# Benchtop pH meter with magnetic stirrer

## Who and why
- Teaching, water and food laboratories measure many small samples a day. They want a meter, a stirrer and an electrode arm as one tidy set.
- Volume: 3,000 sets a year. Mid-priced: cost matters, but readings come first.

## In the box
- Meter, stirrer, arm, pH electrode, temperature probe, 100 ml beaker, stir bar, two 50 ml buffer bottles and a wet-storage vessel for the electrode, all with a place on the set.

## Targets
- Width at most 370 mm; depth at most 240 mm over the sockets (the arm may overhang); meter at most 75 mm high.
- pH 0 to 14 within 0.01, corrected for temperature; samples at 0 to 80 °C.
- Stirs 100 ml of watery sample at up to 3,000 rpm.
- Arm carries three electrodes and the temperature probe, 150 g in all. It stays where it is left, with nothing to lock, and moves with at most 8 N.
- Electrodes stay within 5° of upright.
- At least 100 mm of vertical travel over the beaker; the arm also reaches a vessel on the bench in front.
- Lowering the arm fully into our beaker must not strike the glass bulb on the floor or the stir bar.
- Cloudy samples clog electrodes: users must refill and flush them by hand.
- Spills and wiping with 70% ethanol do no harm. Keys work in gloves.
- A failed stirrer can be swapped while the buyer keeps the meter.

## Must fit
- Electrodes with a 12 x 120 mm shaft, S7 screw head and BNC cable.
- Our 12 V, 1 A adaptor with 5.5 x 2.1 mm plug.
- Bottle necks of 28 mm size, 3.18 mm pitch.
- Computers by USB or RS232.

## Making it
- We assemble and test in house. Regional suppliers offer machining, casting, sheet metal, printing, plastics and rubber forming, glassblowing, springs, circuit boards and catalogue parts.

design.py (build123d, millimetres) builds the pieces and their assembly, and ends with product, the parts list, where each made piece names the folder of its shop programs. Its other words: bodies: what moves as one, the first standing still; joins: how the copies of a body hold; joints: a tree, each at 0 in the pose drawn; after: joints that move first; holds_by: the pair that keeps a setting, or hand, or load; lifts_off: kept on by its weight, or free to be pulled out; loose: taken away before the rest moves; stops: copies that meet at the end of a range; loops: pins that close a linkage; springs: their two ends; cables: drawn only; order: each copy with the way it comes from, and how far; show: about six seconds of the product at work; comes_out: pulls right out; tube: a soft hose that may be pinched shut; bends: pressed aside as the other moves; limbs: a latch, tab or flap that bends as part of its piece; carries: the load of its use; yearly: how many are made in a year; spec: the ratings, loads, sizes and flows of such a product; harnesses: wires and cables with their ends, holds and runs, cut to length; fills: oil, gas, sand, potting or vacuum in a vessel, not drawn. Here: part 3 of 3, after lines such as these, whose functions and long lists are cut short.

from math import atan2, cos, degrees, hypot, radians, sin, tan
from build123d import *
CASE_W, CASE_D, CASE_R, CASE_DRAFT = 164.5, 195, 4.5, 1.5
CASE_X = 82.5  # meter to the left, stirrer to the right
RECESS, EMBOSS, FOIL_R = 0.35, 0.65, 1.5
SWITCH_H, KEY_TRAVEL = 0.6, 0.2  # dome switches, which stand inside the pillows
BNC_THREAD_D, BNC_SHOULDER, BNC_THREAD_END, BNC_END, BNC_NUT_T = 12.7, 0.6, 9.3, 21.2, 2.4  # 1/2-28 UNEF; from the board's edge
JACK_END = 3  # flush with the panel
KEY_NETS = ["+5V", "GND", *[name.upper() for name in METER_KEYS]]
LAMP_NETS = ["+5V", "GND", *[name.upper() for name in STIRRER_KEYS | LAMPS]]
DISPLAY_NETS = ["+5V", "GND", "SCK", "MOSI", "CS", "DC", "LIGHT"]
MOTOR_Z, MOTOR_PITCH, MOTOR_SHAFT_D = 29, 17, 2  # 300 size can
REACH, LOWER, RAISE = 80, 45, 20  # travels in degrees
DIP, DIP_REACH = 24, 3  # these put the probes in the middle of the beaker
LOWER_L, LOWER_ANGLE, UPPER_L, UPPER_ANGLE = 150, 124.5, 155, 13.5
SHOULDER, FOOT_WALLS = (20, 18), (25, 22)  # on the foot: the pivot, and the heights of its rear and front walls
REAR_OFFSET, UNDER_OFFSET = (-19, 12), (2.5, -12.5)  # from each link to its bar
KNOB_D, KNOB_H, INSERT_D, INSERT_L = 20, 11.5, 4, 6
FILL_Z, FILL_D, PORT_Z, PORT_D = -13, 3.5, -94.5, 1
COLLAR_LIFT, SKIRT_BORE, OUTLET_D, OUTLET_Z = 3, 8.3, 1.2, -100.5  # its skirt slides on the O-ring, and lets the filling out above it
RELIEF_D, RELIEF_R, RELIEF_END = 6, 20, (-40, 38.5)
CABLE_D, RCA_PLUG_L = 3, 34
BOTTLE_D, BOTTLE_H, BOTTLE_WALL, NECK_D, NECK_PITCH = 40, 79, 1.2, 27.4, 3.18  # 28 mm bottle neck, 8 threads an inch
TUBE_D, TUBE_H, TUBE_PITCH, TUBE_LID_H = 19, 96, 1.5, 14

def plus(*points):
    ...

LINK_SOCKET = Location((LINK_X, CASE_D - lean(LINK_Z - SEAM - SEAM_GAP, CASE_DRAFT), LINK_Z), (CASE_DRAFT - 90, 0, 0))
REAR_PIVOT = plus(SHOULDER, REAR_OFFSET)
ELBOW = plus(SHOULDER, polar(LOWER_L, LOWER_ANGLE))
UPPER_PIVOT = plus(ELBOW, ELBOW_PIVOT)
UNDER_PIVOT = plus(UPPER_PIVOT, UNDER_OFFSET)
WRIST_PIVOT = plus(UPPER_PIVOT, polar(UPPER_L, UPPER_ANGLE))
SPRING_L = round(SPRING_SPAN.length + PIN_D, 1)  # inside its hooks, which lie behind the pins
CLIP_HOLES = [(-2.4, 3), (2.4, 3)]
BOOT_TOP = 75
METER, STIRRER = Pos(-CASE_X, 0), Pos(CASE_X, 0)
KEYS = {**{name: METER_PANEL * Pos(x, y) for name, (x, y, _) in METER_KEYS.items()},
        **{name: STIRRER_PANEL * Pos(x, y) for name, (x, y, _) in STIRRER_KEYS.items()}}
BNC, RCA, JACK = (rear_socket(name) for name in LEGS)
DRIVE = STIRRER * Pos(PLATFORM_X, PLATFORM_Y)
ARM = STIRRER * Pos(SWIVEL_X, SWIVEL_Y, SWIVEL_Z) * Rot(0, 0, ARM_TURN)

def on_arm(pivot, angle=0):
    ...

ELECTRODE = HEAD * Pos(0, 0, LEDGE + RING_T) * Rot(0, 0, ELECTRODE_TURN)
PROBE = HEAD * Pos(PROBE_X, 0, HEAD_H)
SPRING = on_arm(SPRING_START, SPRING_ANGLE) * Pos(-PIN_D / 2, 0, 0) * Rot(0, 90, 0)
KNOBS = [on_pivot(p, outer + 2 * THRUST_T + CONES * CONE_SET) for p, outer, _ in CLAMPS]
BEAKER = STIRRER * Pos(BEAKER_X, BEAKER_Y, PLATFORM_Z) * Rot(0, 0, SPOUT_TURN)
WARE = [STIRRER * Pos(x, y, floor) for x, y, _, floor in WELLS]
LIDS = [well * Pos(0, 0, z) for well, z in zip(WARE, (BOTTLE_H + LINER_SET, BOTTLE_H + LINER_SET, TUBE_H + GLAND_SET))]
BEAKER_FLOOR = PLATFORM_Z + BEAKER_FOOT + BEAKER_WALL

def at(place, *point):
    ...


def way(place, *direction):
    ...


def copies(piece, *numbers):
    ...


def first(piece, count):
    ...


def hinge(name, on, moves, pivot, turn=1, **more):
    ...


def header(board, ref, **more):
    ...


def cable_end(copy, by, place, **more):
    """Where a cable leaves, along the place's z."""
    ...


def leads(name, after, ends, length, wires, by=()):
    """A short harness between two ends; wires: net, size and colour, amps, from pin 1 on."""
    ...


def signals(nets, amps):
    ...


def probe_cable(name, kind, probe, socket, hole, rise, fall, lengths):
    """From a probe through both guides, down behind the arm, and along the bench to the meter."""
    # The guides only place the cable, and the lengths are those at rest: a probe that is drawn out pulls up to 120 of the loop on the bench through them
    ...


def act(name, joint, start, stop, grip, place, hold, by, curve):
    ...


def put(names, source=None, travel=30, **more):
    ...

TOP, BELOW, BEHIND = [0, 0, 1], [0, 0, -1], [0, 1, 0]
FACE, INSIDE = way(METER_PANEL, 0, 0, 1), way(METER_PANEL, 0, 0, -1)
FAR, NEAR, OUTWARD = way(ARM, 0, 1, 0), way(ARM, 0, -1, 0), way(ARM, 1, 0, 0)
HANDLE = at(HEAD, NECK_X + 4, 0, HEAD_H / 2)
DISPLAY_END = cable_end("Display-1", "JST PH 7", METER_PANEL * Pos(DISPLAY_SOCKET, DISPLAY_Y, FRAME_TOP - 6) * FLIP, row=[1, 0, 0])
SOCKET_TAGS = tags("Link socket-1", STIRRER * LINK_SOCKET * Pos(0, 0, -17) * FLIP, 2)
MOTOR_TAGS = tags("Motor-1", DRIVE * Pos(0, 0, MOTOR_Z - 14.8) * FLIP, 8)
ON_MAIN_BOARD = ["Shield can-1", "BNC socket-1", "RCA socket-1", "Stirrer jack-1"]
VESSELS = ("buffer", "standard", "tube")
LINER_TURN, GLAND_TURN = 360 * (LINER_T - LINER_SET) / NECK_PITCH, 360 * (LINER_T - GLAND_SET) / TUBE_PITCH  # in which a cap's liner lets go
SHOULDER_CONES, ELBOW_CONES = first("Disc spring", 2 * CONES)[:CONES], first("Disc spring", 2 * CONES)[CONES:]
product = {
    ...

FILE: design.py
    "joints": [
        {"name": "stirring", "type": "hinge", "on": "frame", "moves": "rotor", "at": at(DRIVE, 0, 0, MOTOR_Z), "axis": TOP},
        # The bar has no pin: the rotor's magnets centre it and drag it round, through the deck
        {"name": "bar", "type": "hinge", "on": "beaker", "moves": "bar", "at": at(DRIVE, 0, 0, BEAKER_FLOOR), "axis": TOP, "lifts_off": True},
        {"name": "swivel", "type": "hinge", "on": "frame", "moves": "foot", "at": at(ARM), "axis": TOP, "after": {"lift": RAISE}, "lifts_off": True,
         "holds_by": ["Swivel ring-1", "Stirrer shell-1"]},
        hinge("reach", "foot", "rear bar", REAR_PIVOT, range=[0, REACH], holds_by=["Friction washer-1", "Arm foot-1"]),
        hinge("shoulder", "foot", "lower link", SHOULDER),
        hinge("knee", "lower link", "elbow", ELBOW),
        # Over the beaker the steel probe lands on the floor and guards the bulb; the lowest degrees serve vessels on the bench
        hinge("lift", "elbow", "upper link", UPPER_PIVOT, -1, range=[-LOWER, RAISE], after={"beaker off": 0}, holds_by=["Friction washer-3", "Elbow-1"]),
        hinge("under", "elbow", "under bar", UNDER_PIVOT, -1),
        hinge("wrist", "upper link", "head", WRIST_PIVOT),
        *[{**hinge(f"{name} clamp", body, f"{name} knob", pivot), "type": "screw", "pitch": 0.5, "range": [0, 17 * 360], "comes_out": True}
          for name, body, pivot in (("shoulder", "foot", REAR_PIVOT), ("elbow", "elbow", UPPER_PIVOT))],
        *[{"name": f"{body} out", "type": "slide", "on": "head", "moves": body, "at": at(place), "axis": TOP, "range": [0, travel], "loose": True,
           "holds_by": ["Grip pad-1", gripped]}
          for body, place, travel, gripped in (("electrode", ELECTRODE, 140, "Electrode cap-1"), ("probe", PROBE, 143, "Probe stem-1"))],
        {"name": "junction", "type": "slide", "on": "electrode", "moves": "sleeve", "at": at(ELECTRODE, 0, 0, PORT_Z), "axis": BELOW, "range": [0, COLLAR_LIFT],
         "after": {"lift": RAISE}, "holds_by": ["Sleeve ring-1", "Junction sleeve-1"]},
        {"name": "beaker off", "type": "slide", "on": "frame", "moves": "beaker", "at": at(BEAKER), "axis": TOP, "range": [0, 40],
         "after": {"lift": RAISE}, "loose": True},
        *[{"name": f"{body} out", "type": "slide", "on": "frame", "moves": body, "at": at(well), "axis": TOP, "range": [0, 35], "loose": True}
          for body, well in zip(VESSELS, WARE)],
        *[{"name": f"{body} cap", "type": "screw", "on": body, "moves": f"{body} cap", "at": at(lid), "axis": TOP, "pitch": pitch, "range": [0, 360 * turns], "comes_out": True}
          for body, lid, pitch, turns in zip(VESSELS, LIDS, (NECK_PITCH, NECK_PITCH, TUBE_PITCH), (3, 3, 5))],
        # A finger presses the foil's pillow, which bends onto the button; the switch's own dome returns both
        *[{"name": f"{name} key", "type": "slide", "on": "frame", "moves": f"{name} button", "at": at(key), "axis": INSIDE, "range": [0, KEY_TRAVEL]}
          for name, key in KEYS.items()],
    ],
    "loops": [
        {"between": ["rear bar", "elbow"], "at": at(on_arm(plus(ELBOW, REAR_OFFSET))), "axis": FAR},
        {"between": ["under bar", "head"], "at": at(on_arm(plus(WRIST_PIVOT, UNDER_OFFSET))), "axis": FAR},
    ],
    "stops": [
        *[{"joint": "reach", "at": a, "between": ["Rear bar-1", "Arm foot-1"]} for a in (0, REACH)],
        *[{"joint": "lift", "at": a, "between": ["Upper link-1", "Elbow-1"]} for a in (-LOWER, RAISE)],
        {"joint": "junction", "at": 0, "between": ["Junction sleeve-1", "Electrode body-1"]},
        {"joint": "junction", "at": COLLAR_LIFT, "between": ["Junction sleeve-1", "Sleeve ring-1"]},
    ],
    "limbs": [{"name": "fill plug", "of": "Fill plug-1", "box": [[3.5, -4, FILL_Z - 4], [14, 4, -4]], "at": [12.6, 0, -4], "axis": [0, -1, 0], "range": [0, 60]}],
    "bends": [["Fill plug-1", "Electrode body-1"]],
    "springs": [{"copy": "Spring-1", "from": ["upper link", at(SPRING)], "to": ["under bar", at(SPRING, 0, 0, SPRING_L)]}],
    "carries": [{"on": ["Arm head-1"], "newtons": 1}],
    "fills": [{"in": "Beaker-1", "of": "water", "litres": 0.075}, {"in": "Buffer bottle-1", "of": "water", "litres": 0.06},
              {"in": "Standard bottle-1", "of": "water", "litres": 0.05}, {"in": "Electrode body-1", "of": "water", "litres": 0.005},
              {"in": "Inner tube-1", "of": "water", "litres": 0.0004}],
    "harnesses": [
        leads("Keys", "Board screw-9", {"main": header("Main board-1", "J5"), "keys": header("Key board-1", "J1")}, 110, signals(KEY_NETS, 0.01)),
        leads("Display", "Board screw-9", {"main": header("Main board-1", "J6"), "display": DISPLAY_END}, 110, signals(DISPLAY_NETS, 0.16)),
        leads("Stirrer keys", "Board screw-3", {"board": header("Stirrer board-1", "J3"), "keys": header("Lamp board-1", "J1")}, 50, signals(LAMP_NETS, 0.04)),
        leads("Stirrer supply", "Board screw-3", {"board": header("Stirrer board-1", "J1"), "socket": SOCKET_TAGS}, 90,
              [("VIN", "AWG26 red", 0.12), ("GND", "AWG26 black", 0.12)]),
        leads("Motor", "Bracket screw-2", {"board": header("Stirrer board-1", "J2"), "motor": MOTOR_TAGS}, 165,
              [("FUSED", "AWG26 red", 0.07), ("MOTOR", "AWG26 blue", 0.07)], [at(STIRRER, *p) for p in ((-28, 130, 16), (-22, 75, 14), (10, 42, 12))]),
        {"name": "Link cable", "runs": [["meter", 150, "stirrer"]],
         "ends": {"meter": cable_end("Stirrer jack-1", "barrel", JACK * Pos(0, 0, JACK_END)), "stirrer": cable_end("Link socket-1", "barrel", STIRRER * LINK_SOCKET * Pos(0, 0, 1.5))},
         "cables": [{"kind": "DC cable, 3.5 x 1.3 to 5.5 x 2.1", "d": 3.5, "from": "meter", "to": "stirrer", "amps": 0.12}]},
        # The electrode's end is an S7 screw plug and the meter's a BNC
        probe_cable("Electrode cable", "low-noise coax", cable_end("Contact insert-1", "BNC", ELECTRODE * Pos(0, 0, BOOT_TOP), drawn="Plug boot-1"),
                    cable_end("BNC socket-1", "BNC", BNC * Pos(0, 0, BNC_END)), CLIP_HOLES[0], [(122, 0, 276), (87, 6, 256), (57, 12, 224)],
                    [[6, 228, 202], [34, 242, 165], [52, 248, 120], [40, 252, 65], [5, 270, 8], [-60, 325, 2], [-130, 325, 2]], (180, 550)),
        # The meter's end is an RCA plug
        probe_cable("Probe cable", "two-core sensor cable", cable_end("Thermistor-1", "lead", PROBE * Location((RELIEF_END[0], 0, RELIEF_END[1]), (0, -90, 0))),
                    cable_end("RCA socket-1", "jack", RCA * Pos(0, 0, RCA_PLUG_L), drawn="RCA plug-1"), CLIP_HOLES[1], [(58, 12, 226)],
                    [[6, 224, 199], [30, 237, 162], [46, 243, 117], [34, 247, 65], [2, 258, 8], [-50, 292, 2], [-105, 298, 3]], (93, 490)),
    ],
    "order": [
        put("Stirrer tray-1"),
        {"group": "stirrer top", "steps": [
            put("Stirrer shell-1"),
            {"group": "stirrer keys", "steps": [put("Lamp board-1"), put(copies("Key switch", 8, 9, 10) + copies("Key button", 8, 9, 10), FACE)]},
            put("@stirrer keys", FACE), put("Stirrer foil-1", FACE), put("Platform foil-1", TOP),
            put("Link socket-1", way(LINK_SOCKET, 0, 0, 1)), put("Socket nut-1", way(LINK_SOCKET, 0, 0, -1), 15),
            put("Stirrer board-1", BELOW), put(first("Board screw", 3), BELOW),
            {"group": "drive", "steps": [
                put(["Motor-1", "Motor shaft-1"]), put("Motor bracket-1", TOP), put(first("Lock washer", 2), TOP), put(first("Motor screw", 2), TOP),
                {"group": "rotor", "steps": [put("Rotor-1"), put("Backing disc-1", BELOW), put(first("Magnet", 2), TOP)]}, put("@rotor", TOP)]},
            put("@drive", BELOW, 50), put(first("Bracket screw", 2), BELOW)]},
        put("@stirrer top", TOP, 60), put(copies("Case screw", 5, 6, 7, 8), BELOW, 55),
        {"group": "meter", "steps": [
            put("Meter tray-1"), {"group": "main board", "steps": [put("Main board-1"), put(ON_MAIN_BOARD, TOP)]},
            put("@main board", path=[[0, -22, 0], [0, 0, 50]]), put("BNC nut-1", BEHIND), put(copies("Board screw", *range(4, 10)), TOP),
            {"group": "meter top", "steps": [
                put("Meter shell-1"), {"group": "meter keys", "steps": [put("Key board-1"), put(first("Key switch", 7) + first("Key button", 7), FACE)]},
                put("@meter keys", FACE), put("Window-1", FACE), put("Meter foil-1", FACE), put("Display gasket-1", INSIDE, 60), put("Display-1", INSIDE, 60),
                put("Display frame-1", INSIDE, 60), put(first("Frame screw", 4), BELOW)]},
            put("@meter top", TOP, 60), put(first("Case screw", 4), BELOW, 55)]},
        put("@meter", [-1, 0, 0]), put("Joining plate-1", BELOW), put(first("Plate screw", 4), BELOW), put(first("Rubber foot", 8), BELOW),
        {"group": "arm", "steps": [
            put("Arm foot-1"), put("Swivel ring-1", BELOW), put("Swivel ring-2", BELOW),
            {"group": "rear bar", "steps": [put("Rear bar-1"), put("Friction washer-1", NEAR), put("Friction washer-2", FAR)]},
            put("@rear bar", TOP, 40), put("Lower link-1", OUTWARD, 60), put("Short pin-1", NEAR),
            put("Shoulder bush-1", NEAR), put("Shoulder bolt-1", NEAR, 40), put("Thrust washer-1", FAR), *[put(cone, FAR) for cone in SHOULDER_CONES], put("Thrust washer-3", FAR),
            {"group": "shoulder knob", "steps": [put("Knob-1"), put("Knob insert-1", NEAR)]}, put("@shoulder knob", FAR),
            put("Pivot sleeve-1", way(on_arm(SHOULDER, LOWER_ANGLE), 1, 0, 0)), put("Elbow-1", TOP, 40), put(first("Long pin", 2), NEAR),
            {"group": "forearm", "steps": [
                put("Upper link-1"), put("Friction washer-3", NEAR), put(["Friction washer-4", *first("Cable clip", 2)], FAR),
                put("Short pin-4", NEAR), put("Spring-1", BELOW),
                # The spring is hooked with the under bar slid back; turning the head level then draws the bar onto its pivot
                {"group": "under bar", "steps": [put("Under bar-1"), put("Anchor pin-1", NEAR)]}, put("@under bar", BELOW),
                put("Arm head-1", OUTWARD), put(copies("Short pin", 2, 3), NEAR), put("Grip pad-1", BELOW)]},
            put("@forearm", OUTWARD, 40), put(["Elbow bush-1", "Long pin-3"], NEAR, 40), put("Elbow bolt-1", NEAR, 50),
            put("Thrust washer-2", FAR), *[put(cone, FAR) for cone in ELBOW_CONES], put("Thrust washer-4", FAR),
            {"group": "elbow knob", "steps": [put("Knob-2"), put("Knob insert-2", NEAR)]}, put("@elbow knob", FAR)]},
        put("@arm", TOP, 40),
        {"group": "buffer", "steps": [put("Bottle cap-1"), put("Bottle liner-1", BELOW), put("Buffer bottle-1", BELOW)]}, put("@buffer", TOP, 35),
        {"group": "standard", "steps": [put("Bottle cap-2"), put("Bottle liner-2", BELOW), put("Standard bottle-1", BELOW)]}, put("@standard", TOP, 35),
        {"group": "tube", "steps": [put("Tube cap-1"), put("Tube liner-1", BELOW), put("Storage tube-1", BELOW)]}, put("@tube", TOP, 35),
        put("Beaker-1", TOP), put("Stir bar-1", TOP, 80),
        {"group": "electrode", "steps": [
            put("Electrode body-1"), {"group": "stem", "steps": [put("Membrane bulb-1"), put("Inner tube-1", TOP)]}, put("@stem", BELOW, 120),
            # The plug's ring is stretched over the shaft and slid up; the stem is filled before its element goes in, the body last
            put("Inner element-1", TOP, 135), put("Fill plug-1", in_place="threaded"), put("Junction sleeve-1", BELOW, 40), put("Sleeve ring-1", BELOW),
            # The reference element is drawn up through the loose stopper by its lead
            {"group": "stopper", "steps": [put("Stopper-1"), put("Reference element-1", BELOW, 12)]}, put("@stopper", TOP, 85),
            put("Contact insert-1", TOP), put("Electrode cap-1", TOP, 40), put("O-ring-1", TOP), put(["Cable plug-1", "Plug boot-1"], TOP)]},
        put("@electrode", TOP, 140),
        {"group": "probe", "steps": [put("Probe stem-1"), put("Probe tip-1", BELOW), put("Probe collar-1", TOP), put("Thermistor-1", TOP, 160)]},
        put("@probe", TOP, 145), put("RCA plug-1", BEHIND),
    ],
    "spec": {
        "size": [2 * CASE_X + CASE_W, None, None], "volts": 12, "watts": 3, "rpm": 3000, "range_c": [0, 80],
        "mates": [["Electrode body-1", "electrode 12"], ["Arm head-1", "electrode 12 hole"]],
        "wetted": ["Electrode body-1", "Membrane bulb-1", "Junction sleeve-1", "Sleeve ring-1", "Probe stem-1", "Probe tip-1", "Beaker-1", "Stir bar-1"],
        "meets": ["water", "ethanol"],
        "acts": [
            act("key press", "power key", 0, KEY_TRAVEL, "Key button-2", at(KEYS["power"], 0, 0, EMBOSS), "Meter shell-1",
                ["the bought switch's snap dome, and the foil that bends over it"], [[0, 0.4], [0.1, 3.9], [0.17, 3.3], [KEY_TRAVEL, 4]]),
            act("load electrode", "electrode out", 140, 0, "Electrode cap-1", at(ELECTRODE, 0, 0, 20), "Arm head-1",
                [["Grip pad-1", "Electrode cap-1"]], [[140, -0.3], [8, -0.3], [1, 8], [0, 8]]),
            act("open fill plug", "fill plug", 0, 60, "Fill plug-1", at(ELECTRODE, 8, 0, FILL_Z), "Electrode cap-1",
                [["Fill plug-1", "Electrode body-1"]], [[0, 0], [4, 5], [15, 0.3], [60, 0.5]]),
            act("flush junction", "junction", 0, COLLAR_LIFT, "Junction sleeve-1", at(ELECTRODE, 0, 0, PORT_Z), "Electrode body-1",
                [["Junction sleeve-1", "Electrode body-1"], ["Sleeve ring-1", "Junction sleeve-1"]], [[0, 20], [0.6, 3], [COLLAR_LIFT, 2]]),
            act("lift bottle", "buffer out", 0, 35, "Buffer bottle-1", at(WARE[0], 0, 0, 40), "Stirrer shell-1", [], [[0, 0.8], [35, 0.8]]),
            act("screw cap", "buffer cap", 0, 1080, "Bottle cap-1", at(WARE[0], 0, 0, BOTTLE_H - 6), "Buffer bottle-1",
                [["Bottle liner-1", "Buffer bottle-1"], ["Bottle cap-1", "Buffer bottle-1"]], [[0, 450], [LINER_TURN, 20], [1080, 10]]),
            act("open storage tube", "tube cap", 0, 1800, "Tube cap-1", at(WARE[2], 0, 0, TUBE_H - 4), "Storage tube-1",
                [["Tube liner-1", "Storage tube-1"], ["Tube cap-1", "Storage tube-1"]], [[0, 250], [GLAND_TURN, 10], [1800, 5]]),
            act("place beaker", "beaker off", 40, 0, "Beaker-1", at(BEAKER, 0, 0, 45), "Stirrer shell-1", [], [[40, -0.9], [0, -0.9]]),
            act("swing arm", "swivel", 0, -90, "Arm head-1", HANDLE, "Stirrer shell-1", [[seal, "Stirrer shell-1"] for seal in first("Swivel ring", 2)], [[0, 2.8], [-90, 2.6]]),
            act("reach forward", "reach", 0, 45, "Elbow-1", at(on_arm(plus(UPPER_PIVOT, (0, 6)))), "Stirrer shell-1",
                [*SHOULDER_CONES, ["Friction washer-1", "Arm foot-1"], ["Friction washer-2", "Arm foot-1"]], [[0, 3.9], [45, 2.8]]),
            act("lower head", "lift", 0, -DIP, "Arm head-1", HANDLE, "Stirrer shell-1",
                ["Spring-1", *ELBOW_CONES, ["Friction washer-3", "Elbow-1"], ["Friction washer-4", "Elbow-1"]], [[0, 2.8], [-DIP, 3]]),
            act("ease friction knob", "elbow clamp", 0, 360, "Knob-2", at(KNOBS[1], 0, 0, KNOB_H / 2), "Elbow-1",
                [*ELBOW_CONES, ["Knob insert-2", "Thrust washer-4"], ["Knob insert-2", "Elbow bolt-1"]], [[0, 140], [360, 40]]),
        ],
    },
    "show": [{"light": True, "seconds": 0.5}, {"move": {"lift": -DIP, "reach": DIP_REACH}, "seconds": 1.5},
             {"move": {"stirring": 2160, "bar": 2160}, "seconds": 2, "steady": True},
             {"move": {"lift": RAISE, "reach": 0}, "seconds": 1.2}, {"move": {"swivel": -40, "reach": 20}, "seconds": 1}],
}
